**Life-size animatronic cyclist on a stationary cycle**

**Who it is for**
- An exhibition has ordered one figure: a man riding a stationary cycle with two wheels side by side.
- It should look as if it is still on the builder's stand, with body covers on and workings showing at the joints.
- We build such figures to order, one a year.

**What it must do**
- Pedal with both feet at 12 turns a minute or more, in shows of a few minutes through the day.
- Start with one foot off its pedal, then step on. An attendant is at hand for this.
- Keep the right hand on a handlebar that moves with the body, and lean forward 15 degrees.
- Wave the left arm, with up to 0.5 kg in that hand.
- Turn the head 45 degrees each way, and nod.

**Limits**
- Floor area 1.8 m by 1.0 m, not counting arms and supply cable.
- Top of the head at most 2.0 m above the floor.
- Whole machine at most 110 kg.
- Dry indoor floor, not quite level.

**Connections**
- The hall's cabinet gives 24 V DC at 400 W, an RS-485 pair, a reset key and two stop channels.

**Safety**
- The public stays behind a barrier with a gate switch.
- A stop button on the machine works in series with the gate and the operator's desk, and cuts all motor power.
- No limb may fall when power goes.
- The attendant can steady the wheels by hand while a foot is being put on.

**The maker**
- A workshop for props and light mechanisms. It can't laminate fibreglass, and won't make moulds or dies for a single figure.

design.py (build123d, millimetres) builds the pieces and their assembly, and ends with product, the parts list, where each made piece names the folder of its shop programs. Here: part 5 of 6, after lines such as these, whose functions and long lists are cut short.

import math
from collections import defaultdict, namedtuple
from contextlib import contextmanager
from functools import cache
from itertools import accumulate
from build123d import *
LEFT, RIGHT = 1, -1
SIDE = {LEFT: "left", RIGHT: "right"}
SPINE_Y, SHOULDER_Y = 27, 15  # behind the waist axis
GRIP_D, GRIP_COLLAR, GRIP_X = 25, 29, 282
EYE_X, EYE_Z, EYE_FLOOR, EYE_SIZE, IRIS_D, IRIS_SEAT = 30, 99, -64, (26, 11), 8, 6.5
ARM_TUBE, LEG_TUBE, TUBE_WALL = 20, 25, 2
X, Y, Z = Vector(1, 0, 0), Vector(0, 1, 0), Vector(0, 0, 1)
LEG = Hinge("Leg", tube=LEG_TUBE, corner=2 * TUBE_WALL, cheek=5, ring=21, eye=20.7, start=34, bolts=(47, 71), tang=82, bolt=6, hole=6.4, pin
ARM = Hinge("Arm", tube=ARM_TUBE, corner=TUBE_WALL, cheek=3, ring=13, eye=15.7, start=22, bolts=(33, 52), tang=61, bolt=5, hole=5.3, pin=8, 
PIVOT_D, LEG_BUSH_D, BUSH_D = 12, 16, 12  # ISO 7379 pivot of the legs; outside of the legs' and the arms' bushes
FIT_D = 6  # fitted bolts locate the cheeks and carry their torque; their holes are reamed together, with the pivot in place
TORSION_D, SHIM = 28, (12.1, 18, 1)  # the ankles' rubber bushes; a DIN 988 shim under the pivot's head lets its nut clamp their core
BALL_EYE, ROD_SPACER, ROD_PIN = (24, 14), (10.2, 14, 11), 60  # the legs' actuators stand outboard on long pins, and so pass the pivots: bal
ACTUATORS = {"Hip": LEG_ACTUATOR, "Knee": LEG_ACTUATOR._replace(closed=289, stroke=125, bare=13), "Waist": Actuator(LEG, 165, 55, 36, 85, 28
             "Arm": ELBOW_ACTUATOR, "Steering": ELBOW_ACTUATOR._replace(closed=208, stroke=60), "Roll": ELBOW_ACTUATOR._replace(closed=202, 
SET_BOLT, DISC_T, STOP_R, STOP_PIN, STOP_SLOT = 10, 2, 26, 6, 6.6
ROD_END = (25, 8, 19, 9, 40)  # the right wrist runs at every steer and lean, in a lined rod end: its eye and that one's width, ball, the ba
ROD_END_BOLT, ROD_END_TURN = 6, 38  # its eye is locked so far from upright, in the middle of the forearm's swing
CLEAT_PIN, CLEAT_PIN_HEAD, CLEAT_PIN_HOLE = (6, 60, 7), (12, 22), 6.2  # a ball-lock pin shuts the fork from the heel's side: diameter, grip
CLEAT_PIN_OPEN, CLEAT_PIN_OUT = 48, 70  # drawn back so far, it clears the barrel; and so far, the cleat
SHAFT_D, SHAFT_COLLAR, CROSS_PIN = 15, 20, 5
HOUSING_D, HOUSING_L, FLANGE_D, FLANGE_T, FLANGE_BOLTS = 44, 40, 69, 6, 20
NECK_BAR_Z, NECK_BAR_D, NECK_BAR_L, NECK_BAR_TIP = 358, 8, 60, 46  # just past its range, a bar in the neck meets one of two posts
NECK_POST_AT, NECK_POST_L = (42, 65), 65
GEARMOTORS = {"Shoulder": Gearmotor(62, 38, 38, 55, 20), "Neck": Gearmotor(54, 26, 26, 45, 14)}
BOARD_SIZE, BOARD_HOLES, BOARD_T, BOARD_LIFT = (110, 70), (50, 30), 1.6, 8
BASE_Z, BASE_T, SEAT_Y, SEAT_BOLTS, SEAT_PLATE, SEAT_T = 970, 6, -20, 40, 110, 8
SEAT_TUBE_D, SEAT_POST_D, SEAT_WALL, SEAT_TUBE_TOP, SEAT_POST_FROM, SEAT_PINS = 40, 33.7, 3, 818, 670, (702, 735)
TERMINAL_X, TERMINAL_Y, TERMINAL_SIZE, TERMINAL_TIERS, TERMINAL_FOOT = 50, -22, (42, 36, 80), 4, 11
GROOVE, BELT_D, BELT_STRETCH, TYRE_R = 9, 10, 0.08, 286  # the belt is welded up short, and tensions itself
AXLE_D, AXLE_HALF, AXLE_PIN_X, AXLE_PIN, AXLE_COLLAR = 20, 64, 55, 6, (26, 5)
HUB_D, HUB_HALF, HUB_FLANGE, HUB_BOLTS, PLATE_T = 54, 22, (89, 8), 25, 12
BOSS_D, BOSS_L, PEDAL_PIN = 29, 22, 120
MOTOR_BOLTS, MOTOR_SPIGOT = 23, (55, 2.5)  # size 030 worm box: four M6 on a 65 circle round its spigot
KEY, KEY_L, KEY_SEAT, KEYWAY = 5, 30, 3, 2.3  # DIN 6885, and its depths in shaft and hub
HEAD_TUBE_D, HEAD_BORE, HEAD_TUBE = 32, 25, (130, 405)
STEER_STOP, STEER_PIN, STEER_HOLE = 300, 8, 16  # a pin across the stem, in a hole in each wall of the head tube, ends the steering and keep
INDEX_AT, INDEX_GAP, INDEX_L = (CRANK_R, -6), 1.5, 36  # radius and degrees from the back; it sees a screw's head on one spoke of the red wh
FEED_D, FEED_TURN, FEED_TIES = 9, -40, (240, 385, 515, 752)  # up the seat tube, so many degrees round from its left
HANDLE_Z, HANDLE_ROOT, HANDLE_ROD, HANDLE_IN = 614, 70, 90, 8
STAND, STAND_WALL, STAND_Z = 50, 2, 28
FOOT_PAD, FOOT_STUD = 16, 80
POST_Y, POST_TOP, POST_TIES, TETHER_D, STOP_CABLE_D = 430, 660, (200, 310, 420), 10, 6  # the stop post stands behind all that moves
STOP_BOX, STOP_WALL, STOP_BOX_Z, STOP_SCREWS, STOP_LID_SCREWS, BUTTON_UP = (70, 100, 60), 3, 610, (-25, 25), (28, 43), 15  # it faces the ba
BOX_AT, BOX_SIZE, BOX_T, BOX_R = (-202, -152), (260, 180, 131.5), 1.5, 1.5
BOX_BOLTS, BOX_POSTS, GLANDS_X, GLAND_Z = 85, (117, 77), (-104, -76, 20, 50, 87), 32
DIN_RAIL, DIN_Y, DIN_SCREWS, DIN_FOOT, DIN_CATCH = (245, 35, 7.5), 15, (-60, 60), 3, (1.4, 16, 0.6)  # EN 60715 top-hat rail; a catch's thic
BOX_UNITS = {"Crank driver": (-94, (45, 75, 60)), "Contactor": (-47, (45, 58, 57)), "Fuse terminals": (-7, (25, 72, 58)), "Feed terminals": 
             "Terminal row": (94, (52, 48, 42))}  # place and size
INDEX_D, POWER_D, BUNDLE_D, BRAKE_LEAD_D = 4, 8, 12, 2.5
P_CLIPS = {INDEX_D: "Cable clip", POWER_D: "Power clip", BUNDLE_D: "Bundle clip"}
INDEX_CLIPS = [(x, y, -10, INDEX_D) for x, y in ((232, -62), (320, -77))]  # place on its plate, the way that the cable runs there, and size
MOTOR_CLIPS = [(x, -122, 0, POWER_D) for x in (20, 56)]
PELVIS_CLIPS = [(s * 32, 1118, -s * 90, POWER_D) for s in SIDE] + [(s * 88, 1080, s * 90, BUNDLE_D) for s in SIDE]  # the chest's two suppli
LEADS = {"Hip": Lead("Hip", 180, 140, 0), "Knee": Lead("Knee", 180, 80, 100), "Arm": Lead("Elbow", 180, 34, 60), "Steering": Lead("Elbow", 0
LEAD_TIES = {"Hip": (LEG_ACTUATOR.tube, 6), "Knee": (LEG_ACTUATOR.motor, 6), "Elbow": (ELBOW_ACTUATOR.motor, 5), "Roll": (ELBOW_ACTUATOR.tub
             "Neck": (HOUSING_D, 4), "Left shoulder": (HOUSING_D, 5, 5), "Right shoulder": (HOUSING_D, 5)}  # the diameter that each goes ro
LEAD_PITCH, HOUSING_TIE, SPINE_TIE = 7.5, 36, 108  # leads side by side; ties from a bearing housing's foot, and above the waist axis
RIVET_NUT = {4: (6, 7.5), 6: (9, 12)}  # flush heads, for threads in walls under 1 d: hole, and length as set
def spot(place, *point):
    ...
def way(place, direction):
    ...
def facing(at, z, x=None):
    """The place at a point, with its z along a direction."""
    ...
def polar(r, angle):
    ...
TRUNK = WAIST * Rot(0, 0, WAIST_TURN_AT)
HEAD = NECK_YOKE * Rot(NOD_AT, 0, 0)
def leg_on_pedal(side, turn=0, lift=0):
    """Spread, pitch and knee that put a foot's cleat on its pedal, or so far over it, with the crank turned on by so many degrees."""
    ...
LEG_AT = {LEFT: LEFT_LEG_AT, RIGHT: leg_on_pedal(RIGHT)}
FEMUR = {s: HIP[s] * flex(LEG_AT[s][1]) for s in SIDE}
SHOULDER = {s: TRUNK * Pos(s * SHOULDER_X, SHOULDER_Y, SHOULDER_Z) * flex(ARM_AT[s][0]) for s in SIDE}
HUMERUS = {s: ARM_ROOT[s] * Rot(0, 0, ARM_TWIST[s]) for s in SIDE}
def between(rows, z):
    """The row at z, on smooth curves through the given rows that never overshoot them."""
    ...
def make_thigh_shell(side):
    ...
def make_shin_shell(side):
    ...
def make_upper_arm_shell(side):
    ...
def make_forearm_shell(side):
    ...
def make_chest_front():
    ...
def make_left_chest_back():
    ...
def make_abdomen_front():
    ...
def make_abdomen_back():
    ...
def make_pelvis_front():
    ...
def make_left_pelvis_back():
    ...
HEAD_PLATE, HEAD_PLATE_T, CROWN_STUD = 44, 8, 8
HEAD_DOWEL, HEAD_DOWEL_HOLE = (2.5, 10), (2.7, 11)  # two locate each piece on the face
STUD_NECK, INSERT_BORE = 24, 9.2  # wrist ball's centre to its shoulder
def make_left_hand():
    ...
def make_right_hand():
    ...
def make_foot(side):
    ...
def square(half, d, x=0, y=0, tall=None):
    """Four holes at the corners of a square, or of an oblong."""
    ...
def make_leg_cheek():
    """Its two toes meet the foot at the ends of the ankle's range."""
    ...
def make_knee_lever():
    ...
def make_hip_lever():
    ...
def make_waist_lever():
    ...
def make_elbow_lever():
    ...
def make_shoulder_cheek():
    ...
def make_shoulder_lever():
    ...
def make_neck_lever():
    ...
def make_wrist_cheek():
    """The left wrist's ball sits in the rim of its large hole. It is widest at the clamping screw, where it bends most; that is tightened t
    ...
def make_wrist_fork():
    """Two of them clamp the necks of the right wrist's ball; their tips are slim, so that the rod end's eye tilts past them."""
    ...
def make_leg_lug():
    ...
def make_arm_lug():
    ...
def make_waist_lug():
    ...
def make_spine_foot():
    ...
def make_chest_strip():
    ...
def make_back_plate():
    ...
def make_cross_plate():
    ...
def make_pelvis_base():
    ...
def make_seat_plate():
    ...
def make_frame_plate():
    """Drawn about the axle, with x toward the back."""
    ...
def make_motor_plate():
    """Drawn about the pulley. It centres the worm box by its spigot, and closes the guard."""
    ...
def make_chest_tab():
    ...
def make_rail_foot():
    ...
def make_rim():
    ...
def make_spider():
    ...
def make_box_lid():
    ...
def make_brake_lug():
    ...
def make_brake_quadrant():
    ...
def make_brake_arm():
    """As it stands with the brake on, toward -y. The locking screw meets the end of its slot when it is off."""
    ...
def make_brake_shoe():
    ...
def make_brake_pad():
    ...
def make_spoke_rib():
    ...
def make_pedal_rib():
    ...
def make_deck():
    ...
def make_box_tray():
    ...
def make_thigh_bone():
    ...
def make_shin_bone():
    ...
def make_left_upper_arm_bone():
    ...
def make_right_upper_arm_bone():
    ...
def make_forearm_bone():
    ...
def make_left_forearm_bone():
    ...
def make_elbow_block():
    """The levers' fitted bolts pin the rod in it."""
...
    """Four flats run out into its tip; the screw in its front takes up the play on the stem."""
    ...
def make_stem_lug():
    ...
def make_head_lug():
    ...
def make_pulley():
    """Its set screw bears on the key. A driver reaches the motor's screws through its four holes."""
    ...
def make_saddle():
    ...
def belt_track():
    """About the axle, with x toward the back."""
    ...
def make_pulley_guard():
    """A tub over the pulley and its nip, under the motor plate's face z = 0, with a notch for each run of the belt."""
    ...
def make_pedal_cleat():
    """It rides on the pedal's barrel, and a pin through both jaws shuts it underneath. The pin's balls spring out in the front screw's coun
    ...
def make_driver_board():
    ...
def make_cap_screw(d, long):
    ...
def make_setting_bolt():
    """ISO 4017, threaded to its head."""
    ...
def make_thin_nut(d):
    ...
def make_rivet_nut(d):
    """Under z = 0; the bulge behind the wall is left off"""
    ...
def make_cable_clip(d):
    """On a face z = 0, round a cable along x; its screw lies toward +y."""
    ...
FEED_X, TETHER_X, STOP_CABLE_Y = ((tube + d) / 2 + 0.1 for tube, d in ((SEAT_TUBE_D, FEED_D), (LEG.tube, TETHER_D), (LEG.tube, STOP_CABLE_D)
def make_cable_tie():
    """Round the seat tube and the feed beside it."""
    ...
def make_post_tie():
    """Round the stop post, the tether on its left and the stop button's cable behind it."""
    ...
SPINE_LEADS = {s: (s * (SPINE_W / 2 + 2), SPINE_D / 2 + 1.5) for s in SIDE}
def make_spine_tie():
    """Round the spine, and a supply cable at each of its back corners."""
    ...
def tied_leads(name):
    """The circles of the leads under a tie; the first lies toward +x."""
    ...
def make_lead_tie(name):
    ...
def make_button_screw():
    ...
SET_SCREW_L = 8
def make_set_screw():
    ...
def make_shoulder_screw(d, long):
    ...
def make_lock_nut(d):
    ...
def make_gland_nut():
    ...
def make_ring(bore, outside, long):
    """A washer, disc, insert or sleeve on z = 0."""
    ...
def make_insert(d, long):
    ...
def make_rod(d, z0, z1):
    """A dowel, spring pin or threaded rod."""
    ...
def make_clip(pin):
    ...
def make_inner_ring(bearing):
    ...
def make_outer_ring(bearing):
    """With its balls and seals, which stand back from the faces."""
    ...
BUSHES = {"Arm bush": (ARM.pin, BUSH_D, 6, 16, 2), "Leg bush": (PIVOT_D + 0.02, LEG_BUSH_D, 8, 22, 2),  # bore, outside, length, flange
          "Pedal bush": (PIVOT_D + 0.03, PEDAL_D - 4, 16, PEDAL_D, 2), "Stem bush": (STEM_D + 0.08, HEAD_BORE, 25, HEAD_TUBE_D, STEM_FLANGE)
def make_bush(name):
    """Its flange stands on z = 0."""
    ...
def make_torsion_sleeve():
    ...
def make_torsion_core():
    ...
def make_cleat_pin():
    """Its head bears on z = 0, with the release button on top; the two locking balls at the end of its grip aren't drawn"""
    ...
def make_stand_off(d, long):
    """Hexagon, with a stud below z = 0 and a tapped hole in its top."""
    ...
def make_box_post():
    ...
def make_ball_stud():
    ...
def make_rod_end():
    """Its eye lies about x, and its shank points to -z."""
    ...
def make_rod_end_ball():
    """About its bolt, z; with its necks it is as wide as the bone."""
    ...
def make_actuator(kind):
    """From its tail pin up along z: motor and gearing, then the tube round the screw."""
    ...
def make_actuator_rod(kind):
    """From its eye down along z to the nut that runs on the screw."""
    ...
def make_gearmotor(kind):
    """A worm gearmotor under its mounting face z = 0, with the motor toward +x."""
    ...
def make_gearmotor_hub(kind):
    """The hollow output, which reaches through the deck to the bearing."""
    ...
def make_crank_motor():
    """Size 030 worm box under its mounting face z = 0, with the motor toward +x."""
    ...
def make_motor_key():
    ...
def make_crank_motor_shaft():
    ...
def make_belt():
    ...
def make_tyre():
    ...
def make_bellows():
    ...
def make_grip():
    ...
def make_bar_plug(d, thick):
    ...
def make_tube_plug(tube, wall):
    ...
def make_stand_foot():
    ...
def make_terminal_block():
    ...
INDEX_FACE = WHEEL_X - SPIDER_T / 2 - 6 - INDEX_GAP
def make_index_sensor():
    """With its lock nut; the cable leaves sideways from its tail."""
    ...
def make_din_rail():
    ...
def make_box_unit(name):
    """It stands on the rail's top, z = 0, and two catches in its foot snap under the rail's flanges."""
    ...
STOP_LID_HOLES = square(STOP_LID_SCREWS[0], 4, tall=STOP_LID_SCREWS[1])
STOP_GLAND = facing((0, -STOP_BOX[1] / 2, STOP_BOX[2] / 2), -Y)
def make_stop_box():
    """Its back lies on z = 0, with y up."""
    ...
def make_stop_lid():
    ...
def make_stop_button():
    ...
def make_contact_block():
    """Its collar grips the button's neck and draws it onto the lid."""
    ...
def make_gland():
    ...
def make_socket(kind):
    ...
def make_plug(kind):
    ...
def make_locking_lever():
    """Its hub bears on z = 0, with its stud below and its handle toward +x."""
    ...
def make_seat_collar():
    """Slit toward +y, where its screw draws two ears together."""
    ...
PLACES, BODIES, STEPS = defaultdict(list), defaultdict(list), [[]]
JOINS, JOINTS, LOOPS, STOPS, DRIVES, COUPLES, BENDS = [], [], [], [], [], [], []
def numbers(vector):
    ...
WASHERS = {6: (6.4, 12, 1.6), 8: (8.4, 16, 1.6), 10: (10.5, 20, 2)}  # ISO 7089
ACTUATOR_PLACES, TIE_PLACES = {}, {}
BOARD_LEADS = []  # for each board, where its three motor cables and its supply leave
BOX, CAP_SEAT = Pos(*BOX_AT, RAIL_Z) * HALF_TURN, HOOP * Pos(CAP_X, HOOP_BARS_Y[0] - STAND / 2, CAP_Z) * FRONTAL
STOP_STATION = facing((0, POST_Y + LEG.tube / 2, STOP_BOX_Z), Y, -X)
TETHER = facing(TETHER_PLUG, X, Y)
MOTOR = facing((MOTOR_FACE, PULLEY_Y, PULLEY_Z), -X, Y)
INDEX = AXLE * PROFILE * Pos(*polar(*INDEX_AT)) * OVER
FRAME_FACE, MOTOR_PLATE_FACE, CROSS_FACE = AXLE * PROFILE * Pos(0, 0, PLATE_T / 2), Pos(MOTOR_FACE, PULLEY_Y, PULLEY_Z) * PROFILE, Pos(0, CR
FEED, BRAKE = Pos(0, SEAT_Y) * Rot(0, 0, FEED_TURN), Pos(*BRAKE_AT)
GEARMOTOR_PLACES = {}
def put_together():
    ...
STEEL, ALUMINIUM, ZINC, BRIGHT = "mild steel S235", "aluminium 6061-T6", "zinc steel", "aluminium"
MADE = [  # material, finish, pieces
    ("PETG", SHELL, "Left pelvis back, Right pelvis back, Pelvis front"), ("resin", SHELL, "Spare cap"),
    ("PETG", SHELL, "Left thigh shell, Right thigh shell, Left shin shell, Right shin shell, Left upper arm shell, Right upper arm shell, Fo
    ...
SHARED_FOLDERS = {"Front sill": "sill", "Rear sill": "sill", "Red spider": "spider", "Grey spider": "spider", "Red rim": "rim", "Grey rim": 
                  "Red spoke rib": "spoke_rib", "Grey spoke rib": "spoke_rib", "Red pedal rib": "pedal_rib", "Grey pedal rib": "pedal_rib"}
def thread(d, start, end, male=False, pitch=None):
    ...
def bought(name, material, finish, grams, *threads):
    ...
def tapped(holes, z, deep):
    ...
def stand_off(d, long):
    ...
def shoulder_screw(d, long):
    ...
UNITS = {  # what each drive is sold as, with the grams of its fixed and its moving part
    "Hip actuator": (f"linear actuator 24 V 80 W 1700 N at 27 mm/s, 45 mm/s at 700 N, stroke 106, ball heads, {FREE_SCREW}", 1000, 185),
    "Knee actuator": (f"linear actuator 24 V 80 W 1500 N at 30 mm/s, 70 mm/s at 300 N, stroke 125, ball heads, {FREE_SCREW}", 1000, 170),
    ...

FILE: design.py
def piece_list():
    pieces = {name: {"folder": SHARED_FOLDERS.get(name, name.lower().replace(" ", "_")), "material": material, "finish": finish} for material, finish, names in MADE for name in names.split(", ")}
    for name in PLACES:
        kind, _, size = name.rpartition(" ")
        if standard := {"Screw": "ISO4762", "Lock nut": "ISO7040", "Washer": "ISO7089"}.get(kind):
            pieces[name] = {"bought": f"{standard} {size}"}
        elif kind == "Stand-off":
            pieces[name] = stand_off(4, int(size[3:]))
        elif kind == "Rivet nut":
            d = int(size[1:])
            pieces[name] = bought(f"rivet nut {size}, flush head", "steel", ZINC, round(d * d / 14, 1), thread(d, (0, 0, 0), (0, 0, -RIVET_NUT[d][1])))
        elif kind.startswith("Bearing "):
            pieces[name] = {"bought": kind.upper()}
    for name, (sold_as, fixed, moving) in UNITS.items():
        holes = tapped(square(MOTOR_BOLTS, 6), 0, -13) if name == "Crank motor" else tapped(square(FLANGE_BOLTS, 5), 0, -12) * name.endswith("gearmotor")
        pieces[name] = bought(sold_as, "aluminium", BRIGHT if name.startswith(("Waist", "Shoulder")) else "#2c2f33 paint", fixed, *holes)
        pieces[name + {"actuator": " rod", "gearmotor": " hub", "motor": " shaft"}[name.split()[1]]] = bought(sold_as, "steel", "chrome", moving)
    for name, (bore, outside, long, _, thick) in BUSHES.items():
        kind = "ISO 4379 flanged bush, CuZn25Al5 with graphite plugs," if name in ("Arm bush", "Leg bush") else "flanged sintered bronze bush"
        pieces[name] = bought(f"{kind} {bore:.0f} x {outside} x {long + thick}", "bronze", "bronze", round((outside ** 2 - bore ** 2) * long / 150))
    for kind, sold_as in (("Motor", "5-way 3.81 mm 8 A"), ("Supply", "4-way 5.08 mm 12 A")):
        pieces[f"{kind} socket"] = bought(f"keyed board socket {sold_as}", "PA6", "#4f9a55 plastic", 1.5)
        pieces[f"{kind} plug"] = bought(f"keyed screw-terminal plug {sold_as}, latching", "PA6", "#4f9a55 plastic", 4)
    pieces["Head plate"]["threads"] = tapped([(0, 0, CROWN_STUD)], 0, HEAD_PLATE_T)
    box_post = BOX_SIZE[2] - BOX_T
    rod_end = f"high-misalignment rod end M8 male, PTFE-lined, bore {ROD_END_BOLT}, {ARM.tube} over its necks, tilts 35 degrees each way"
    return pieces | {
        "Shell screw": {"bought": "ISO7380 M4x10", "finish": ZINC}, "Face screw": {"bought": "TAPPING 3.5x13"}, "Set screw": {"bought": f"ISO4026 M6x{SET_SCREW_L}"}, "Setting bolt": {"bought": f"ISO4017 M{SET_BOLT}x50"}, "Levelling nut": {"bought": "ISO4035 M10"}, "Wrist nut": {"bought": "ISO4035 M8"},
        "Stop pin": bought("ISO 8752 spring pin 6 x 20", "spring steel", "blackened steel", 3), "Neck bar": bought(f"ISO 8752 spring pin {NECK_BAR_D} x {NECK_BAR_L}", "spring steel", "blackened steel", 14),
        "Pivot shim": bought("DIN 988 shim 12 x 18 x 1", "steel", "blackened steel", 1), **{name: bought(f"P-clip {d} mm", "PA6", "black plastic", d / 4) for d, name in P_CLIPS.items()},
        **{f"{name} tie": bought("cable tie 4.8 x 200", "PA6", "#b9bfc6 plastic", 1) for name in (*LEAD_TIES, "Spine")},
        "Cable tie": bought("cable tie 4.8 x 200", "PA6", "#b9bfc6 plastic", 1), "Post tie": bought("cable tie 4.8 x 160", "PA6", "#b9bfc6 plastic", 1),
        "Steering pin": bought(f"ISO 8752 spring pin {STEER_PIN} x {HEAD_TUBE_D}", "spring steel", "blackened steel", 8), "Motor key": bought(f"DIN 6885 A key {KEY} x {KEY} x {KEY_L}", "steel", "steel", 6),
        "Handle root": stand_off(6, HANDLE_ROOT) | {"finish": "blackened steel", "grams": 45}, "Handle rod": {"bought": f"ROD M6x{HANDLE_ROD}", "finish": "blackened steel"},
        "Locking lever": bought("adjustable clamping lever 45, stud M6 x 12", "steel", "blackened steel", 35, thread(6, (0, 0, 0), (0, 0, -12), True)),
        "Seat collar": bought(f"seat post clamp {SEAT_TUBE_D} mm, slit, with its M6 screw", "aluminium", BRIGHT, 40),
        "Crown stud": {"bought": "ROD M8x35", "finish": "blackened steel"}, "Insert M5": {"bought": "INSERT M5x8"}, "Insert M8": {"bought": "INSERT M8x12"},
        "Arm clip": {"bought": "DIN6799 6"}, "Leg clip": {"bought": "DIN6799 8"}, "Cable gland": {"bought": "GLAND M16"},
        "Gland nut": bought("lock nut M16 x 1.5 for cable gland", "PA6", "grey plastic", 1, thread(16, (0, 0, 0), (0, 0, 4), pitch=1.5)),
        "Pivot screw": shoulder_screw(PIVOT_D, LEG.fitted), "Pedal screw": shoulder_screw(PIVOT_D, PEDAL_PIN), "Rod pin": shoulder_screw(LEG.pin, ROD_PIN), **{f"{size.name} fitted bolt": shoulder_screw(FIT_D, size.fitted) for size in (LEG, ARM)},
        "Board spacer": stand_off(3, BOARD_LIFT), "Rod spacer": bought("spacer sleeve {} x {} x {}".format(*ROD_SPACER), "stainless steel", "chrome", 6),
        "Neck post": stand_off(6, NECK_POST_L) | {"material": "stainless steel", "finish": "chrome", "grams": 38},
        "Box post": bought(f"hexagon stand-off M4 x {box_post:.0f}, female-female", "aluminium", BRIGHT, 14, thread(4, (0, 0, 0), (0, 0, 11)), thread(4, (0, 0, box_post), (0, 0, box_post - 11))),
        "Cross pin": bought("ISO 8752 spring pin 5 x 20", "spring steel", "blackened steel", 2), "Axle pin": bought("ISO 8752 spring pin 6 x 36", "spring steel", "blackened steel", 5),
        "Friction disc": bought("friction washer 10.5 x 36 x 2", "phenolic laminate", "#5a3a22 plastic", 3), "Neck disc": bought("friction washer 6.4 x 18 x 2", "phenolic laminate", "#5a3a22 plastic", 1),
        "Ball stud": bought("ball stud 25 mm, M8", "stainless steel", "chrome", 75, thread(8, (0, 0, -STUD_NECK), (0, 0, -STUD_NECK - 12), True)),
        "Rod end": bought(rod_end, "stainless steel", "chrome", 24, thread(8, (0, 0, -16), (0, 0, -ROD_END[4]), True)), "Rod end ball": bought(rod_end, "stainless steel", "chrome", 24),
        "Torsion bush": bought("rubber torsion bush 12 x 28 x 25, 0.8 N m a degree", "steel", "blackened steel", 30), "Torsion bush core": bought("rubber torsion bush 12 x 28 x 25, 0.8 N m a degree", "steel", ZINC, 22),
        "Cleat pin": bought("ball-lock pin {} x {}, self-locking, with push button".format(*CLEAT_PIN), "stainless steel", "stainless steel", 30),
        "Cap washer": bought("mudguard washer 6.4 x 36 x 1.6", "steel", ZINC, 12), "Tether plug": bought("keyed cable plug, 2 poles of 25 A and 8 signal poles, 24 V", "PA6", "black plastic", 70),
        "Head dowel": {"bought": "ISO2338 {}x{}".format(*HEAD_DOWEL)}, "Iris": bought(f"glass iris {IRIS_D} mm", "glass", "#3a2418 paint", 0.3),
        "Belt": bought(f"round polyurethane belt {BELT_D} mm, 85 Shore A, welded endless at {round(belt_track().length / (1 + BELT_STRETCH), -1):.0f} mm and stretched on by {BELT_STRETCH:.0%}", "TPU", "#a9aba6 rubber", 210),
        "Tyre": bought("solid rubber tyring 22 mm, cut to length and closed", "rubber", "#7d828a rubber", 480),
        "Bellows": bought("rubber bellows 34 x 96 x 112", "rubber", "black rubber", 190), "Grip": bought("handlebar grip 22 x 25", "rubber", "#4a5358 rubber", 25), "Bar plug": bought("bar end plug 18 x 35", "rubber", "#2f3538 rubber", 12),
        "Bar cap": bought("bar end plug 18 x 25", "rubber", "#2f3538 rubber", 7),
        "Tube plug": bought(f"ribbed tube plug 50 x 50 x {STAND_WALL}", "HDPE", "#a3121b plastic", 12), "Post plug": bought("ribbed tube plug 25 x 25 x 2", "HDPE", "black plastic", 3),
        "Stand foot": bought(f"levelling foot 50, M10 x {FOOT_STUD}", "steel", "black rubber", 110, thread(10, (0, 0, FOOT_PAD - STAND_Z), (0, 0, FOOT_PAD - STAND_Z + FOOT_STUD), True)),
        "Terminal block": bought("eight-pole distribution terminal block, four tiers of two, 24 V 25 A", "PA6", "#d9dadb plastic", 140),
        "Index sensor": bought("inductive proximity sensor M8 x 1, range 3 mm, 24 V PNP, side cable", "stainless steel", "chrome", 18, thread(8, (0, 0, INDEX_FACE - INDEX_L), (0, 0, PLATE_T / 2), True, 1)),
        "Mounting rail": bought(f"EN 60715 top-hat rail 35 x 7.5, {DIN_RAIL[0]} long", "steel", ZINC, 80),
        "Safety relay": bought("two-channel safety relay 24 V, contacts 6 A, manual reset, clips on a 35 mm rail", "PA6", "#e3b81c plastic", 190),
        "Contactor": bought("contactor, coil 24 V DC, 25 A DC-1, with mirror contact, clips on a 35 mm rail", "PA6", "#8d9296 plastic", 230),
        "Crank driver": bought("DC motor driver 24 V 15 A with encoder and enable inputs, RS-485, clips on a 35 mm rail", "PA6", "black plastic", 150),
        "Fuse terminals": bought("three blade-fuse terminals 32 V with fuses of 2 A, 15 A and 15 A, clip on a 35 mm rail", "PA6", "#2b2d30 plastic", 75),
        "Terminal row": bought("ten feed-through terminals 2.5 mm2 24 A, clip on a 35 mm rail", "PA6", "#d9dadb plastic", 80),
        "Feed terminals": bought("six feed-through terminals 2.5 mm2 24 A, clip on a 35 mm rail", "PA6", "#d9dadb plastic", 48),
        "Stop box": bought("control station box 70 x 100 x 60, IP65", "PC", "#2b2d30 plastic", 90, *tapped(STOP_LID_HOLES, STOP_BOX[2], -10)),
        "Stop lid": bought("control station lid 70 x 100 with a 22 mm hole", "PC", "#e3b81c plastic", 25),
        "Stop button": bought("emergency stop button 22 mm, latching, two NC contacts", "PA6", "#d0141e plastic", 30), "Contact block": bought("emergency stop button 22 mm, latching, two NC contacts", "PA6", "black plastic", 45),
    }


# ---------------------------------------------------------------- cables and show

def cable(d, start, *stretches, end, finish="black rubber"):
    """From one lead to another, each a link and a place whose z points out along the cable. A stretch is a link, its frame and points in that frame; the short legs in clips and ties are straight."""
    points = [(start[0], start[1].position), *[(link, spot(frame, *p)) for link, frame, *ps in stretches for p in ps], (end[0], end[1].position)]
    legs = [b - a for (_, a), (_, b) in zip(points, points[1:])]
    ways = [way(start[1], Z), *[(a if a.length < 13 else b if b.length < 13 else a * b.length ** 2 + b * a.length ** 2).normalized() for a, b in zip(legs, legs[1:])], way(end[1], -Z)]
    ways = [Vector(to.X, to.Y).normalized() if at.Z <= d / 2 else to for (_, at), to in zip(points, ways)]  # level where it lies on the floor
    return {"d": d, "finish": finish, "through": [[link, numbers(at), numbers(to)] for (link, at), to in zip(points, ways)]}


def waist_lead():
    """On the end face of the motor."""
    a = ACTUATORS["Waist"]
    return "waist actuator", ACTUATOR_PLACES["waist"] * Pos(0, a.beside, a.size.pin + 8 + 28 + a.long)


def in_clip(face, clip, onward=1, aside=0, up=0):
    """The stretch through a P-clip, along or against its heading; in a bundle, so far off its middle."""
    x, y, heading, d = clip
    return "frame", face * Pos(x, y) * Rot(0, 0, heading), *[(onward * far, aside, d / 2 + 1 + up) for far in (-6, 6)]


def in_tie(name, link, onward=1, k=0):
    """The stretch of a tie's first or second lead, along or against its z."""
    return link, TIE_PLACES[name, link], *[(*tied_leads(name)[k][:2], onward * far) for far in (-5, 5)]


def motor_cable(joint, kind, plug, *stretches):
    """From a board's plug to an actuator, under the tie on its case."""
    a, lead, link = ACTUATORS[kind], LEADS[kind], f"{joint} actuator"
    outlet, out = (lead.outlet, -1) if lead.outlet else (a.size.pin + 8 + a.long, 1)
    x, y, r = tied_leads(lead.tie)[0]
    return cable(2 * r, plug, *stretches, in_tie(lead.tie, link, -out), end=(link, TIE_PLACES[lead.tie, link] * facing((x, y, outlet - lead.tied), Z * out)))


def brake_leads(output, plugs):
    """The brake's pair parts from each leg cable under its plug, and goes on in a loop to the plug of the brakes' output. They lie side by side there, in this order along its x."""
    leads = []
    for k, (link, plug) in enumerate(plugs):
        start, end = output[1] * Pos((k - 1.5) * (BRAKE_LEAD_D + 0.5), 0), plug * Pos(0, -(LEAD_TIES["Hip"][1] + BRAKE_LEAD_D) / 2)
        half = spot(start.inverse() * end, 0, 0, 0).X / 2
        leads.append(cable(BRAKE_LEAD_D, (link, start), (link, start, (half, -abs(half) / 3, abs(half))), end=(link, end)))
    return leads


def gearmotor_lead(kind):
    """On the side of the motor, near its end."""
    g = GEARMOTORS[kind]
    return "trunk", GEARMOTOR_PLACES[kind] * facing((g.box / 2 + g.long - 5, 0.5 - g.off - g.motor / 2, -g.deep / 2), -Y)


def unit_lead(name, x, z, side=-1):
    """On the end of a unit in the junction box; side -1 faces the glands."""
    return "frame", BOX * facing((x, DIN_Y + side * BOX_UNITS[name][1][1] / 2, z), Y * side)


def box_wire(d, first, second, z, side, reach, finish):
    """A loop between the ends of two units, which reaches so far from the rail."""
    r, through = 3.5 * d, []
    for name, other, out in ((first, second, 1), (second, first, -1)):
        x, across, half = BOX_UNITS[name][0], math.copysign(1, BOX_UNITS[other][0] - BOX_UNITS[name][0]), BOX_UNITS[name][1][1] / 2
        bend = [(x + across * (r - u), reach - r + v, across * v, u) for u, v in (polar(r, turn) for turn in (0, 30, 60, 90))]
        points = [(x, half, 0, r)] + [p for p in bend if p[1] > half + 2]
        through += [["frame", numbers(spot(BOX, u, DIN_Y + side * v, z)), numbers(way(BOX, (du, side * dv, 0)) * out / r)] for u, v, du, dv in points[::out]]
    return {"d": d, "finish": f"{finish} rubber", "through": through}


def cables():
    right_pelvis, left_pelvis, right_board, left_board = BOARD_LEADS
    fixed, chest_frame = ("frame", Pos()), ("trunk", TRUNK)
    from_box = lambda k, unit: (unit_lead(unit, GLANDS_X[k], GLAND_Z), ("frame", BOX, *[(GLANDS_X[k], y - BOX_SIZE[1] / 2, GLAND_Z) for y in (12, -10, -30)]))
    tied = lambda frame, at, ties: ("frame", frame, *[(*at, z + dz) for z in ties for dz in (-12, 0, 12)])
    post, beside_feed = Pos(0, POST_Y), polar((SEAT_TUBE_D + INDEX_D) / 2, -15.5)
    stop_gland = ("frame", STOP_STATION * STOP_GLAND, (0, 0, 28), (0, 0, 10), (0, 0, -10))
    terminal = lambda s, x, z: ("frame", facing((s * (TERMINAL_X + x), TERMINAL_Y + TERMINAL_SIZE[1] / 2, BASE_Z + BASE_T + z), Y))
    up_spine = lambda s: ("trunk", TRUNK * Pos(0, SPINE_Y, SPINE_TIE), *[(*SPINE_LEADS[s], far) for far in (-5, 5)])
    in_bundle = lambda s, aside: in_clip(CROSS_FACE, PELVIS_CLIPS[2 + (s == RIGHT)], -s, s * aside)
    thigh, shoulder, arm = {s: (f"{SIDE[s]} thigh", FEMUR[s]) for s in SIDE}, ("left shoulder", SHOULDER[LEFT]), {s: (f"{SIDE[s]} upper arm", HUMERUS[s]) for s in SIDE}
    return [
        # The tether is tied up the stop post, and goes on over a hook of the room; it keeps behind the figure and away from the wheels
        cable(TETHER_D, *from_box(4, "Terminal row"), (*fixed, (-286, 15, 85), (-268, 90, 20), (-240, 150, 5), (-120, 290, 5), (-25, 365, 5), (32, 408, 32), (44, 427, 95), (29, 430, 150)), tied(post, (TETHER_X, 0), POST_TIES),
              (*fixed, (28, 458, 490), (62, 545, 522), (135, 595, 525), (210, 600, 526), (330, 600, 545), (438, 600, 598), (615, 600, 760), (866, 600, 1049), (932, 600, 1085), (978, 598, 1052), (988, 590, 960), (975, 550, 420), (890, 490, 70), (740, 455, 14)), end=("frame", TETHER)),
        cable(STOP_CABLE_D, *from_box(3, "Safety relay"), (*fixed, (-247, 15, 85), (-228, 90, 12), (-196, 150, 6), (-184, 215, 14), (-160, 300, 3), (-105, 410, 3), (-40, 468, 25), (-6, 472, 105), (0, 455, 160)), tied(post, (0, STOP_CABLE_Y), POST_TIES),
              (*fixed, (0, 460, 482)), stop_gland, end=("frame", STOP_STATION * facing((0, BUTTON_UP - 20, STOP_BOX[2] / 2), -Y)), finish="yellow rubber"),
        # These three lie on the cycle's rail, under the belt and its guard
        cable(FEED_D, *from_box(2, "Feed terminals"), (*fixed, (-202, 14, 112), (-130, 36, 122), (-60, 35, 137), (-25, 33, 141), (6, 25, 142), (34, 0, 158), (29, -27, 194)), tied(FEED, (FEED_X, 0), FEED_TIES[:-1]),
              ("frame", FEED, (FEED_X, 0, FEED_TIES[-1] - 20), (FEED_X, 0, FEED_TIES[-1]), (31, 30, 807), (28, 35, 813)), (*fixed, (47, 27, 877), (43, 87, 927), (43, 97, 972), (47, 57, 1009)), end=terminal(LEFT, -4, 27), finish="grey rubber"),
        cable(INDEX_D, *from_box(1, "Crank driver"), (*fixed, (-113, 4, 116), (-70, 18, 132), (-20, 16, 139), (22, -2, 148), (24, -30, 178)), tied(FEED, beside_feed, FEED_TIES[:2]), (*fixed, (10, -56, 424)), *[in_clip(FRAME_FACE, clip, -1) for clip in INDEX_CLIPS[::-1]],
              end=("frame", INDEX * facing((*polar(4, 60), INDEX_FACE - INDEX_L + 3.5), (*polar(1, 60), 0)))),
        cable(POWER_D, *from_box(0, "Crank driver"), (*fixed, (-98, 10, 109), (-63, 42, 125), (-21, 45, 142), (-2, 56, 146), (5, 96, 158)), *[in_clip(MOTOR_PLATE_FACE, clip) for clip in MOTOR_CLIPS], (*fixed, (9, 224, 176)),
              end=("frame", MOTOR * facing((135, 61.5, -34), Y))),
        box_wire(7, "Terminal row", "Contactor", 18, -1, 68, "red"),
        box_wire(4, "Terminal row", "Fuse terminals", 20, 1, 62, "red"),
        box_wire(4, "Fuse terminals", "Safety relay", 46, 1, 64, "red"),
        box_wire(5, "Terminal row", "Safety relay", 34, 1, 68, "yellow"),
        box_wire(5, "Safety relay", "Contactor", 55, -1, 70, "yellow"),
        box_wire(6, "Contactor", "Fuse terminals", 32, 1, 58, "red"),
        box_wire(6, "Fuse terminals", "Crank driver", 44, -1, 65, "red"),
        box_wire(4, "Fuse terminals", "Feed terminals", 26, 1, 54, "red"),
        box_wire(5, "Terminal row", "Feed terminals", 13, 1, 68, "grey"),
        box_wire(5, "Feed terminals", "Crank driver", 39, 1, 68, "grey"),
        cable(POWER_D, terminal(LEFT, -12, 47), (*fixed, (27, 22, 1023), (0, 33, 1023), (-30, 19, 1023)), end=terminal(RIGHT, -12, 47), finish="red rubber"),
        cable(POWER_D, terminal(RIGHT, 6, 27), (*fixed, (-51, 48, 1000), (-56, 92, 1021)), end=right_pelvis[3], finish="grey rubber"),
        cable(POWER_D, terminal(LEFT, 14, 47), (*fixed, (63, 42, 1006), (60, 72, 1006), (57, 93, 1022)), end=left_pelvis[3], finish="grey rubber"),
        # Across the waist: from a clip on the cross plate to the tie on the spine
        cable(POWER_D, terminal(LEFT, -12, 67), (*fixed, (39, 36, 1067)), in_clip(CROSS_FACE, PELVIS_CLIPS[0], -1), (*fixed, (56, 53, 1175)), (*chest_frame, (83, 14, 24)), up_spine(LEFT),
              (*chest_frame, (43, 55, 156), (57, 61, 184)), end=left_board[3], finish="grey rubber"),
        cable(POWER_D, terminal(RIGHT, -12, 67), (*fixed, (-38, 37, 1067)), in_clip(CROSS_FACE, PELVIS_CLIPS[1]), (*fixed, (-61, 49, 1182)), (*chest_frame, (-78, 26, 18)), up_spine(RIGHT),
              (*chest_frame, (-39, 49, 148), (-56, 61, 184)), end=right_board[3], finish="grey rubber"),
        cable(6, right_pelvis[0], (*fixed, (-35, 156, 1133), (-40, 75, 1190), (-40, 41, 1186), (-29, -10, 1174)), end=waist_lead()),
        # Across each hip, close by its axis: from the bundle's clip, behind the bone, to the ties on the two actuators
        motor_cable("left hip", "Hip", left_pelvis[1], (*fixed, (59, 153, 1144), (72, 110, 1174), (64, 64, 1137)), in_bundle(LEFT, 3), (*fixed, (72, 39, 1013)),
                    (*thigh[LEFT], (-47, 24, -18), (-37, 11, -79), (-19, -19, -149), (-19, -20, -154))),
        motor_cable("left knee", "Knee", left_pelvis[0], (*fixed, (85, 153, 1135), (88, 104, 1170), (97, 68, 1142)), in_bundle(LEFT, -3), (*fixed, (102, 41, 1014)),
                    (*thigh[LEFT], (-22, 39, -33), (-28, 66, -77), (-44, 47, -117))),
        motor_cable("right hip", "Hip", right_pelvis[1], (*fixed, (-62, 153, 1140), (-65, 106, 1174), (-105, 59, 1126)), in_bundle(RIGHT, 3), (*fixed, (-104, 59, 1026)),
                    (*thigh[RIGHT], (47, 14, -34), (36, -2, -55), (22, -10, -144), (23, -18, -157))),
        motor_cable("right knee", "Knee", right_pelvis[2], (*fixed, (-91, 155, 1141), (-78, 94, 1166), (-78, 63, 1134)), in_bundle(RIGHT, -3), (*fixed, (-78, 23, 1030)),
                    (*thigh[RIGHT], (36, 6, -24), (14, 39, -77), (31, 46, -104))),
        *brake_leads(left_pelvis[2], (left_pelvis[1], left_pelvis[0], right_pelvis[2], right_pelvis[1])),
        cable(5, left_board[1], (*chest_frame, (60, 84, 274)), end=gearmotor_lead("Shoulder")),
        cable(4, right_board[0], (*chest_frame, (-50, 94, 276), (-73, 82, 293)), end=gearmotor_lead("Neck")),
        # Across shoulders and neck: from the tie on the bearing housing to that on the actuator. The arms' loops come over the top, so that they slacken as the arm is raised
        motor_cable("left shoulder roll", "Roll", left_board[0], (*chest_frame, (79, 106, 284), (76, 87, 347), (71, 63, 392)), in_tie("Left shoulder", "trunk"), (*chest_frame, (136, 17, 374)),
                    (*shoulder, (18, -20, 27)), (*arm[LEFT], (23, -30, -61))),
        motor_cable("left elbow", "Arm", left_board[2], (*chest_frame, (28, 101, 285), (24, 87, 335), (26, 49, 377), (68, 6, 402)), in_tie("Left shoulder", "trunk", 1, 1), (*chest_frame, (133, 9, 374)),
                    (*shoulder, (-1, -36, 10)), (*arm[LEFT], (36, -34, -45))),
        motor_cable("right elbow", "Steering", right_board[2], (*chest_frame, (-93, 102, 288), (-85, 90, 336), (-71, 60, 394)), in_tie("Right shoulder", "trunk"), (*chest_frame, (-173, 5, 373)),
                    (*arm[RIGHT], (-23, -11, -9), (-49, -13, -33))),
        motor_cable("neck nod", "Nod", right_board[1], (*chest_frame, (-35, 93, 288), (-23, 66, 310)), in_tie("Neck", "trunk"), (*chest_frame, (1, 1, 386)), ("head", HEAD, (14, 2, 19), (17, -4, 20))),
    ]


SET_BY_HAND = ("left hip spread", "right hip spread", "waist turn", "neck tilt", "left cleat pin", "right cleat pin")


def pose(seconds, joints, **more):
    return {"move": dict.fromkeys((*SET_BY_HAND, *(d["joint"] for d in DRIVES)), 0) | {name: round(at, 2) for name, at in joints.items()}, "seconds": round(seconds, 3), **more}


def leg(s, angles):
    """The joint values that give a leg this spread, pitch and knee."""
    return {f"{SIDE[s]} {joint}": at - drawn for joint, at, drawn in zip(("hip spread", "hip", "knee"), angles, LEG_AT[s])}


MOUNTING = [(1.0, (0, 34, 74)), (0.9, (0, 62, 126))]
STEP_DOWN = [(0.6, 80), (0.15, 40), (0.1, 20), (0.1, 10), (0.1, 0)]
PIN_SECONDS, PEDAL_SECONDS, PEDAL_STEPS = 0.3, 4.2, 120
GESTURES = {"waist": (0, 5, -3), "neck nod": (-35, -12, -25), "neck turn": (20, 58, -20), "left shoulder roll": (20, 48, 20), "left shoulder": (20, 60, 25), "left elbow": (70, 105, 45), "right elbow": (8, 30, -5)}


def show():
    gesture = lambda t: {joint: between([(k / 2, at) for k, at in enumerate(values)], t)[1] for joint, values in GESTURES.items()}
    opened = {"left cleat pin": CLEAT_PIN_OPEN}
    mounting = [*MOUNTING, *[(seconds, leg_on_pedal(LEFT, 0, lift)) for seconds, lift in STEP_DOWN]]
    moves = [pose(seconds, opened | leg(LEFT, angles) | {joint: at * min(k / 2, 1) for joint, at in gesture(0).items()}, steady=True) for k, (seconds, angles) in enumerate(mounting, 1)]
    moves.append(pose(PIN_SECONDS, leg(LEFT, leg_on_pedal(LEFT)) | gesture(0)))
    for k in range(1, PEDAL_STEPS + 1):
        turn = 360 * k / PEDAL_STEPS
        legs = {joint: at for s in SIDE for joint, at in leg(s, leg_on_pedal(s, turn)).items()}
        moves.append(pose(PEDAL_SECONDS / PEDAL_STEPS, {"crank": turn, **legs, **gesture(k / PEDAL_STEPS)}, steady=True))
    return moves


if __name__ == "__main__":
    put_together()
    assembly = Compound(children=[
        *[at * make_sill() for at in PLACES["Front sill"]],  # Front sill
        *[at * make_stand_rail() for at in PLACES["Stand rail"]],  # Stand rail
        *[at * make_middle_rail() for at in PLACES["Middle rail"]],  # Middle rail
        *[at * make_sill() for at in PLACES["Rear sill"]],  # Rear sill
        *[at * make_stand_tie() for at in PLACES["Stand tie"]],  # Stand tie
        *[at * make_hoop_post() for at in PLACES["Hoop post"]],  # Hoop post
        *[at * make_hoop_bar() for at in PLACES["Hoop bar"]],  # Hoop bar
        *[at * make_hoop_arm() for at in PLACES["Hoop arm"]],  # Hoop arm
        *[at * make_hoop_tie() for at in PLACES["Hoop tie"]],  # Hoop tie
        *[at * make_rivet_nut(6) for at in PLACES["Rivet nut M6"]],  # Rivet nut M6
        *[at * make_tube_plug(STAND, STAND_WALL) for at in PLACES["Tube plug"]],  # Tube plug
        *[at * make_crush_sleeve() for at in PLACES["Crush sleeve"]],  # Crush sleeve
        *[at * make_stand_foot() for at in PLACES["Stand foot"]],  # Stand foot
        *[at * make_thin_nut(10) for at in PLACES["Levelling nut"]],  # Levelling nut
        *[at * make_ring(*WASHERS[10]) for at in PLACES["Washer M10"]],  # Washer M10

        *[at * make_lock_nut(10) for at in PLACES["Lock nut M10"]],  # Lock nut M10
        *[at * make_cycle_rail() for at in PLACES["Cycle rail"]],  # Cycle rail
        *[at * make_rail_foot() for at in PLACES["Rail foot"]],  # Rail foot
        *[at * make_seat_tube() for at in PLACES["Seat tube"]],  # Seat tube
        *[at * make_seat_clamp() for at in PLACES["Seat clamp"]],  # Seat clamp
        *[at * make_frame_plate() for at in PLACES["Frame plate"]],  # Frame plate
        *[at * make_head_tube() for at in PLACES["Head tube"]],  # Head tube
        *[at * make_motor_plate() for at in PLACES["Motor plate"]],  # Motor plate
        *[at * make_stop_post() for at in PLACES["Stop post"]],  # Stop post
        *[at * make_bush("Stem bush") for at in PLACES["Stem bush"]],  # Stem bush
        *[at * make_cap_screw(10, 80) for at in PLACES["Screw M10x80"]],  # Screw M10x80
        *[at * make_hub_housing() for at in PLACES["Hub housing"]],  # Hub housing
        *[at * make_outer_ring("6004") for at in PLACES["Bearing 6004 outer"]],  # Bearing 6004 outer
        *[at * make_inner_ring("6004") for at in PLACES["Bearing 6004 inner"]],  # Bearing 6004 inner
        *[at * make_hub_spacer() for at in PLACES["Hub spacer"]],  # Hub spacer
        *[at * make_axle() for at in PLACES["Axle"]],  # Axle
        *[at * make_cap_screw(6, 20) for at in PLACES["Screw M6x20"]],  # Screw M6x20
        *[at * make_index_sensor() for at in PLACES["Index sensor"]],  # Index sensor
        *[at * make_cable_clip(INDEX_D) for at in PLACES["Cable clip"]],  # Cable clip
        *[at * make_cable_clip(POWER_D) for at in PLACES["Power clip"]],  # Power clip
        *[at * make_cable_clip(BUNDLE_D) for at in PLACES["Bundle clip"]],  # Bundle clip
        *[at * make_spine_tie() for at in PLACES["Spine tie"]],  # Spine tie
        *[at * make_lead_tie("Left shoulder") for at in PLACES["Left shoulder tie"]],  # Left shoulder tie
        *[at * make_lead_tie("Right shoulder") for at in PLACES["Right shoulder tie"]],  # Right shoulder tie
        *[at * make_lead_tie("Neck") for at in PLACES["Neck tie"]],  # Neck tie
        *[at * make_lead_tie("Hip") for at in PLACES["Hip tie"]],  # Hip tie
        *[at * make_lead_tie("Knee") for at in PLACES["Knee tie"]],  # Knee tie
        *[at * make_lead_tie("Elbow") for at in PLACES["Elbow tie"]],  # Elbow tie
        *[at * make_lead_tie("Roll") for at in PLACES["Roll tie"]],  # Roll tie
        *[at * make_lead_tie("Nod") for at in PLACES["Nod tie"]],  # Nod tie
        *[at * make_cap_screw(5, 10) for at in PLACES["Screw M5x10"]],  # Screw M5x10
        *[at * make_cable_tie() for at in PLACES["Cable tie"]],  # Cable tie
        *[at * make_axle_ring() for at in PLACES["Axle ring"]],  # Axle ring
        *[at * make_spider() for at in PLACES["Grey spider"]],  # Grey spider
        *[at * make_rim() for at in PLACES["Grey rim"]],  # Grey rim
        *[at * make_rod(CROSS_PIN, -10, 10) for at in PLACES["Cross pin"]],  # Cross pin
        *[at * make_pedal_boss() for at in PLACES["Pedal boss"]],  # Pedal boss
        *[at * make_spoke_rib() for at in PLACES["Grey spoke rib"]],  # Grey spoke rib
        *[at * make_pedal_rib() for at in PLACES["Grey pedal rib"]],  # Grey pedal rib
        *[at * make_spoke_rib() for at in PLACES["Red spoke rib"]],  # Red spoke rib
        *[at * make_pedal_rib() for at in PLACES["Red pedal rib"]],  # Red pedal rib
        *[at * make_wheel_hub() for at in PLACES["Wheel hub"]],  # Wheel hub
        *[at * make_cap_screw(6, 16) for at in PLACES["Screw M6x16"]],  # Screw M6x16
        *[at * make_tyre() for at in PLACES["Tyre"]],  # Tyre
        *[at * make_rod(AXLE_PIN, -18, 18) for at in PLACES["Axle pin"]],  # Axle pin
        *[at * make_spider() for at in PLACES["Red spider"]],  # Red spider
        *[at * make_rim() for at in PLACES["Red rim"]],  # Red rim
        *[at * make_cap_screw(6, 10) for at in PLACES["Screw M6x10"]],  # Screw M6x10
        *[at * make_crank_motor() for at in PLACES["Crank motor"]],  # Crank motor
        *[at * make_crank_motor_shaft() for at in PLACES["Crank motor shaft"]],  # Crank motor shaft
        *[at * make_motor_key() for at in PLACES["Motor key"]],  # Motor key
        *[at * make_pulley() for at in PLACES["Pulley"]],  # Pulley
        *[at * make_set_screw() for at in PLACES["Set screw"]],  # Set screw
        *[at * make_belt() for at in PLACES["Belt"]],  # Belt
        *[at * make_stand_off(4, 35) for at in PLACES["Stand-off M4x35"]],  # Stand-off M4x35
        *[at * make_pulley_guard() for at in PLACES["Pulley guard"]],  # Pulley guard
        *[at * make_button_screw() for at in PLACES["Shell screw"]],  # Shell screw
        *[at * make_box_tray() for at in PLACES["Box tray"]],  # Box tray
        *[at * make_rivet_nut(4) for at in PLACES["Rivet nut M4"]],  # Rivet nut M4
        *[at * make_din_rail() for at in PLACES["Mounting rail"]],  # Mounting rail
        *[at * make_gland() for at in PLACES["Cable gland"]],  # Cable gland
        *[at * make_gland_nut() for at in PLACES["Gland nut"]],  # Gland nut
        *[at * make_box_unit("Crank driver") for at in PLACES["Crank driver"]],  # Crank driver
        *[at * make_box_unit("Contactor") for at in PLACES["Contactor"]],  # Contactor
        *[at * make_box_unit("Fuse terminals") for at in PLACES["Fuse terminals"]],  # Fuse terminals
        *[at * make_box_unit("Feed terminals") for at in PLACES["Feed terminals"]],  # Feed terminals
        *[at * make_box_unit("Safety relay") for at in PLACES["Safety relay"]],  # Safety relay
        *[at * make_box_unit("Terminal row") for at in PLACES["Terminal row"]],  # Terminal row
        *[at * make_box_post() for at in PLACES["Box post"]],  # Box post
        *[at * make_box_lid() for at in PLACES["Box lid"]],  # Box lid
        *[at * make_tube_plug(LEG.tube, TUBE_WALL) for at in PLACES["Post plug"]],  # Post plug
        *[at * make_stop_box() for at in PLACES["Stop box"]],  # Stop box
        *[at * make_stop_lid() for at in PLACES["Stop lid"]],  # Stop lid
        *[at * make_stop_button() for at in PLACES["Stop button"]],  # Stop button
        *[at * make_contact_block() for at in PLACES["Contact block"]],  # Contact block
        *[at * make_lock_nut(6) for at in PLACES["Lock nut M6"]],  # Lock nut M6
        *[at * make_post_tie() for at in PLACES["Post tie"]],  # Post tie
        *[at * make_seat_post() for at in PLACES["Seat post"]],  # Seat post
        *[at * make_seat_plate() for at in PLACES["Seat plate"]],  # Seat plate
        *[at * make_saddle() for at in PLACES["Saddle"]],  # Saddle
        *[at * make_cap_screw(5, 25) for at in PLACES["Screw M5x25"]],  # Screw M5x25
        *[at * make_bellows() for at in PLACES["Bellows"]],  # Bellows
        *[at * make_seat_collar() for at in PLACES["Seat collar"]],  # Seat collar
        *[at * make_brake_lug() for at in PLACES["Brake lug"]],  # Brake lug
        *[at * make_brake_quadrant() for at in PLACES["Brake quadrant"]],  # Brake quadrant
        *[at * make_brake_shaft() for at in PLACES["Brake shaft"]],  # Brake shaft
        *[at * make_brake_arm() for at in PLACES["Brake arm"]],  # Brake arm
        *[at * make_brake_shoe() for at in PLACES["Brake shoe"]],  # Brake shoe
        *[at * make_brake_pad() for at in PLACES["Brake pad"]],  # Brake pad
        *[at * make_stand_off(6, HANDLE_ROOT) for at in PLACES["Handle root"]],  # Handle root
        *[at * make_rod(6, -HANDLE_ROD, 0) for at in PLACES["Handle rod"]],  # Handle rod
        *[at * make_locking_lever() for at in PLACES["Locking lever"]],  # Locking lever
        *[at * make_head_lug() for at in PLACES["Head lug"]],  # Head lug
        *[at * make_stem_lug() for at in PLACES["Stem lug"]],  # Stem lug
        *[at * make_ring(*WASHERS[8]) for at in PLACES["Washer M8"]],  # Washer M8
        *[at * make_cap_screw(8, 55) for at in PLACES["Screw M8x55"]],  # Screw M8x55
        *[at * make_lock_nut(8) for at in PLACES["Lock nut M8"]],  # Lock nut M8
        *[at * make_pelvis_base() for at in PLACES["Pelvis base"]],  # Pelvis base
        *[at * make_pelvis_post() for at in PLACES["Pelvis post"]],  # Pelvis post
        *[at * make_cross_plate() for at in PLACES["Cross plate"]],  # Cross plate
        *[at * make_waist_lug() for at in PLACES["Waist lug"]],  # Waist lug
        *[at * make_cap_screw(8, 16) for at in PLACES["Screw M8x16"]],  # Screw M8x16
        *[at * make_leg_eye() for at in PLACES["Leg eye"]],  # Leg eye
        *[at * make_bush("Leg bush") for at in PLACES["Leg bush"]],  # Leg bush
        *[at * make_cap_screw(6, 35) for at in PLACES["Screw M6x35"]],  # Screw M6x35
        *[at * make_ring(10.5, 36, DISC_T) for at in PLACES["Friction disc"]],  # Friction disc
        *[at * make_yoke_block() for at in PLACES["Yoke block"]],  # Yoke block
        *[at * make_setting_bolt() for at in PLACES["Setting bolt"]],  # Setting bolt
        *[at * make_rod(STOP_PIN, 0, 20) for at in PLACES["Stop pin"]],  # Stop pin
        *[at * make_hip_lever() for at in PLACES["Hip lever"]],  # Hip lever
        *[at * make_ring(*WASHERS[FIT_D]) for at in PLACES["Washer M6"]],  # Washer M6
        *[at * make_shoulder_screw(FIT_D, LEG.fitted) for at in PLACES["Leg fitted bolt"]],  # Leg fitted bolt
        *[at * make_lock_nut(5) for at in PLACES["Lock nut M5"]],  # Lock nut M5
        *[at * make_stand_off(3, BOARD_LIFT) for at in PLACES["Board spacer"]],  # Board spacer
        *[at * make_driver_board() for at in PLACES["Driver board"]],  # Driver board
        *[at * make_socket("Motor") for at in PLACES["Motor socket"]],  # Motor socket
        *[at * make_socket("Supply") for at in PLACES["Supply socket"]],  # Supply socket
        *[at * make_cap_screw(3, 6) for at in PLACES["Screw M3x6"]],  # Screw M3x6
        *[at * make_plug("Motor") for at in PLACES["Motor plug"]],  # Motor plug
        *[at * make_plug("Supply") for at in PLACES["Supply plug"]],  # Supply plug
        *[at * make_waist_lever() for at in PLACES["Waist lever"]],  # Waist lever
        *[at * make_shoulder_screw(PIVOT_D, LEG.fitted) for at in PLACES["Pivot screw"]],  # Pivot screw
        *[at * make_actuator("Waist") for at in PLACES["Waist actuator"]],  # Waist actuator
        *[at * make_actuator_rod("Waist") for at in PLACES["Waist actuator rod"]],  # Waist actuator rod
        *[at * make_leg_pin() for at in PLACES["Leg pin"]],  # Leg pin
        *[at * make_clip(LEG.pin) for at in PLACES["Leg clip"]],  # Leg clip
        *[at * make_terminal_block() for at in PLACES["Terminal block"]],  # Terminal block
        *[at * make_spine_foot() for at in PLACES["Spine foot"]],  # Spine foot
        *[at * make_spine() for at in PLACES["Spine"]],  # Spine
        *[at * make_deck() for at in PLACES["Deck"]],  # Deck
        *[at * make_chest_strip() for at in PLACES["Chest strip"]],  # Chest strip
        *[at * make_back_plate() for at in PLACES["Back plate"]],  # Back plate
        *[at * make_gearmotor("Shoulder") for at in PLACES["Shoulder gearmotor"]],  # Shoulder gearmotor
        *[at * make_gearmotor_hub("Shoulder") for at in PLACES["Shoulder gearmotor hub"]],  # Shoulder gearmotor hub
        *[at * make_bearing_housing() for at in PLACES["Bearing housing"]],  # Bearing housing
        *[at * make_outer_ring("6002") for at in PLACES["Bearing 6002 outer"]],  # Bearing 6002 outer
        *[at * make_inner_ring("6002") for at in PLACES["Bearing 6002 inner"]],  # Bearing 6002 inner
        *[at * make_bearing_spacer() for at in PLACES["Bearing spacer"]],  # Bearing spacer
        *[at * make_shoulder_shaft() for at in PLACES["Shoulder shaft"]],  # Shoulder shaft
        *[at * make_shoulder_block() for at in PLACES["Shoulder block"]],  # Shoulder block
        *[at * make_shaft_collar() for at in PLACES["Shaft collar"]],  # Shaft collar
        *[at * make_gearmotor("Neck") for at in PLACES["Neck gearmotor"]],  # Neck gearmotor
        *[at * make_gearmotor_hub("Neck") for at in PLACES["Neck gearmotor hub"]],  # Neck gearmotor hub
        *[at * make_neck_shaft() for at in PLACES["Neck shaft"]],  # Neck shaft
        *[at * make_rod(NECK_BAR_D, 0, NECK_BAR_L) for at in PLACES["Neck bar"]],  # Neck bar
        *[at * make_ring(6.4, 18, DISC_T) for at in PLACES["Neck disc"]],  # Neck disc
        *[at * make_neck_block() for at in PLACES["Neck block"]],  # Neck block
        *[at * make_cap_screw(6, 30) for at in PLACES["Screw M6x30"]],  # Screw M6x30
        *[at * make_neck_lever() for at in PLACES["Neck lever"]],  # Neck lever
        *[at * make_cap_screw(5, 35) for at in PLACES["Screw M5x35"]],  # Screw M5x35
        *[at * make_stand_off(6, NECK_POST_L) for at in PLACES["Neck post"]],  # Neck post
        *[at * make_stand_off(4, 120) for at in PLACES["Stand-off M4x120"]],  # Stand-off M4x120
        *[at * make_pelvis_front() for at in PLACES["Pelvis front"]],  # Pelvis front
        *[at * make_stand_off(4, 110) for at in PLACES["Stand-off M4x110"]],  # Stand-off M4x110
        *[at * make_stand_off(4, 100) for at in PLACES["Stand-off M4x100"]],  # Stand-off M4x100
        *[at * make_abdomen_front() for at in PLACES["Abdomen front"]],  # Abdomen front
        *[at * make_stand_off(4, 60) for at in PLACES["Stand-off M4x60"]],  # Stand-off M4x60
        *[at * make_abdomen_back() for at in PLACES["Abdomen back"]],  # Abdomen back
        *[at * make_thigh_bone() for at in PLACES["Thigh bone"]],  # Thigh bone
        *[at * make_leg_lug() for at in PLACES["Leg lug"]],  # Leg lug
        *[at * make_actuator("Hip") for at in PLACES["Hip actuator"]],  # Hip actuator
        *[at * make_actuator_rod("Hip") for at in PLACES["Hip actuator rod"]],  # Hip actuator rod
        *[at * make_ring(*ROD_SPACER) for at in PLACES["Rod spacer"]],  # Rod spacer
        *[at * make_shoulder_screw(LEG.pin, ROD_PIN) for at in PLACES["Rod pin"]],  # Rod pin
        *[at * make_actuator("Knee") for at in PLACES["Knee actuator"]],  # Knee actuator
        *[at * make_actuator_rod("Knee") for at in PLACES["Knee actuator rod"]],  # Knee actuator rod
        *[at * make_stand_off(4, 50) for at in PLACES["Stand-off M4x50"]],  # Stand-off M4x50
        *[at * make_thigh_shell(LEFT) for at in PLACES["Left thigh shell"]],  # Left thigh shell
        *[at * make_shin_bone() for at in PLACES["Shin bone"]],  # Shin bone
        *[at * make_knee_lever() for at in PLACES["Knee lever"]],  # Knee lever
        *[at * make_leg_cheek() for at in PLACES["Leg cheek"]],  # Leg cheek
        *[at * make_stand_off(4, 40) for at in PLACES["Stand-off M4x40"]],  # Stand-off M4x40
        *[at * make_stand_off(4, 25) for at in PLACES["Stand-off M4x25"]],  # Stand-off M4x25
        *[at * make_shin_shell(LEFT) for at in PLACES["Left shin shell"]],  # Left shin shell
        *[at * make_foot(LEFT) for at in PLACES["Left foot"]],  # Left foot
        *[at * make_ankle_eye() for at in PLACES["Ankle eye"]],  # Ankle eye
        *[at * make_torsion_sleeve() for at in PLACES["Torsion bush"]],  # Torsion bush
        *[at * make_torsion_core() for at in PLACES["Torsion bush core"]],  # Torsion bush core
        *[at * make_ring(*SHIM) for at in PLACES["Pivot shim"]],  # Pivot shim
        *[at * make_thigh_shell(RIGHT) for at in PLACES["Right thigh shell"]],  # Right thigh shell
        *[at * make_shin_shell(RIGHT) for at in PLACES["Right shin shell"]],  # Right shin shell
        *[at * make_foot(RIGHT) for at in PLACES["Right foot"]],  # Right foot
        *[at * make_insert(5, 8) for at in PLACES["Insert M5"]],  # Insert M5
        *[at * make_pedal_cleat() for at in PLACES["Pedal cleat"]],  # Pedal cleat
        *[at * make_cap_screw(5, 20) for at in PLACES["Screw M5x20"]],  # Screw M5x20
        *[at * make_pedal_barrel() for at in PLACES["Pedal barrel"]],  # Pedal barrel
        *[at * make_bush("Pedal bush") for at in PLACES["Pedal bush"]],  # Pedal bush
        *[at * make_shoulder_screw(PIVOT_D, PEDAL_PIN) for at in PLACES["Pedal screw"]],  # Pedal screw
        *[at * make_cleat_pin() for at in PLACES["Cleat pin"]],  # Cleat pin
        *[at * make_stem() for at in PLACES["Stem"]],  # Stem
        *[at * make_handlebar() for at in PLACES["Handlebar"]],  # Handlebar
        *[at * make_stem_cone() for at in PLACES["Stem cone"]],  # Stem cone
        *[at * make_cap_screw(6, 45) for at in PLACES["Screw M6x45"]],  # Screw M6x45
        *[at * make_grip() for at in PLACES["Grip"]],  # Grip
        *[at * make_bar_plug(GRIP_D, 3) for at in PLACES["Bar cap"]],  # Bar cap
        *[at * make_rod(STEER_PIN, -HEAD_TUBE_D / 2, HEAD_TUBE_D / 2) for at in PLACES["Steering pin"]],  # Steering pin
        *[at * make_left_upper_arm_bone() for at in PLACES["Left upper arm bone"]],  # Left upper arm bone
        *[at * make_arm_lug() for at in PLACES["Arm lug"]],  # Arm lug
        *[at * make_arm_eye() for at in PLACES["Arm eye"]],  # Arm eye
        *[at * make_bush("Arm bush") for at in PLACES["Arm bush"]],  # Arm bush
        *[at * make_cap_screw(5, 30) for at in PLACES["Screw M5x30"]],  # Screw M5x30
        *[at * make_actuator("Arm") for at in PLACES["Arm actuator"]],  # Arm actuator
        *[at * make_actuator_rod("Arm") for at in PLACES["Arm actuator rod"]],  # Arm actuator rod
        *[at * make_arm_pin() for at in PLACES["Arm pin"]],  # Arm pin
        *[at * make_clip(ARM.pin) for at in PLACES["Arm clip"]],  # Arm clip
        *[at * make_actuator("Roll") for at in PLACES["Roll actuator"]],  # Roll actuator
        *[at * make_actuator_rod("Roll") for at in PLACES["Roll actuator rod"]],  # Roll actuator rod
        *[at * make_stand_off(4, 10) for at in PLACES["Stand-off M4x10"]],  # Stand-off M4x10
        *[at * make_stand_off(4, 15) for at in PLACES["Stand-off M4x15"]],  # Stand-off M4x15
        *[at * make_stand_off(4, 20) for at in PLACES["Stand-off M4x20"]],  # Stand-off M4x20
        *[at * make_upper_arm_shell(LEFT) for at in PLACES["Left upper arm shell"]],  # Left upper arm shell
        *[at * make_forearm_bone() for at in PLACES["Forearm bone"]],  # Forearm bone
        *[at * make_left_forearm_bone() for at in PLACES["Left forearm bone"]],  # Left forearm bone
        *[at * make_elbow_rod() for at in PLACES["Elbow rod"]],  # Elbow rod
        *[at * make_elbow_block() for at in PLACES["Elbow block"]],  # Elbow block
        *[at * make_ball_stud() for at in PLACES["Ball stud"]],  # Ball stud
        *[at * make_wrist_cheek() for at in PLACES["Wrist cheek"]],  # Wrist cheek
        *[at * make_elbow_lever() for at in PLACES["Elbow lever"]],  # Elbow lever
        *[at * make_shoulder_screw(FIT_D, ARM.fitted) for at in PLACES["Arm fitted bolt"]],  # Arm fitted bolt
        *[at * make_stand_off(4, 30) for at in PLACES["Stand-off M4x30"]],  # Stand-off M4x30
        *[at * make_forearm_shell(RIGHT) for at in PLACES["Forearm shell"]],  # Forearm shell
        *[at * make_forearm_shell(LEFT) for at in PLACES["Left forearm shell"]],  # Left forearm shell
        *[at * make_left_hand() for at in PLACES["Left hand"]],  # Left hand
        *[at * make_insert(8, 12) for at in PLACES["Insert M8"]],  # Insert M8
        *[at * make_shoulder_lever() for at in PLACES["Shoulder lever"]],  # Shoulder lever
        *[at * make_right_upper_arm_bone() for at in PLACES["Right upper arm bone"]],  # Right upper arm bone
        *[at * make_shoulder_eye() for at in PLACES["Shoulder eye"]],  # Shoulder eye
        *[at * make_actuator("Steering") for at in PLACES["Steering actuator"]],  # Steering actuator
        *[at * make_actuator_rod("Steering") for at in PLACES["Steering actuator rod"]],  # Steering actuator rod
        *[at * make_upper_arm_shell(RIGHT) for at in PLACES["Right upper arm shell"]],  # Right upper arm shell
        *[at * make_wrist_fork() for at in PLACES["Wrist fork"]],  # Wrist fork
        *[at * make_rod_end_ball() for at in PLACES["Rod end ball"]],  # Rod end ball
        *[at * make_rod_end() for at in PLACES["Rod end"]],  # Rod end
        *[at * make_thin_nut(8) for at in PLACES["Wrist nut"]],  # Wrist nut
        *[at * make_right_hand() for at in PLACES["Right hand"]],  # Right hand
        *[at * make_shoulder_cheek() for at in PLACES["Shoulder cheek"]],  # Shoulder cheek
        *[at * make_bar_plug(35, 8) for at in PLACES["Bar plug"]],  # Bar plug
        *[at * make_chest_tab() for at in PLACES["Chest tab"]],  # Chest tab
        *[at * make_chest_front() for at in PLACES["Chest front"]],  # Chest front
        *[at * make_left_chest_back() for at in PLACES["Left chest back"]],  # Left chest back
        *[at * make_stand_off(4, 80) for at in PLACES["Stand-off M4x80"]],  # Stand-off M4x80
        *[at * make_left_pelvis_back() for at in PLACES["Left pelvis back"]],  # Left pelvis back
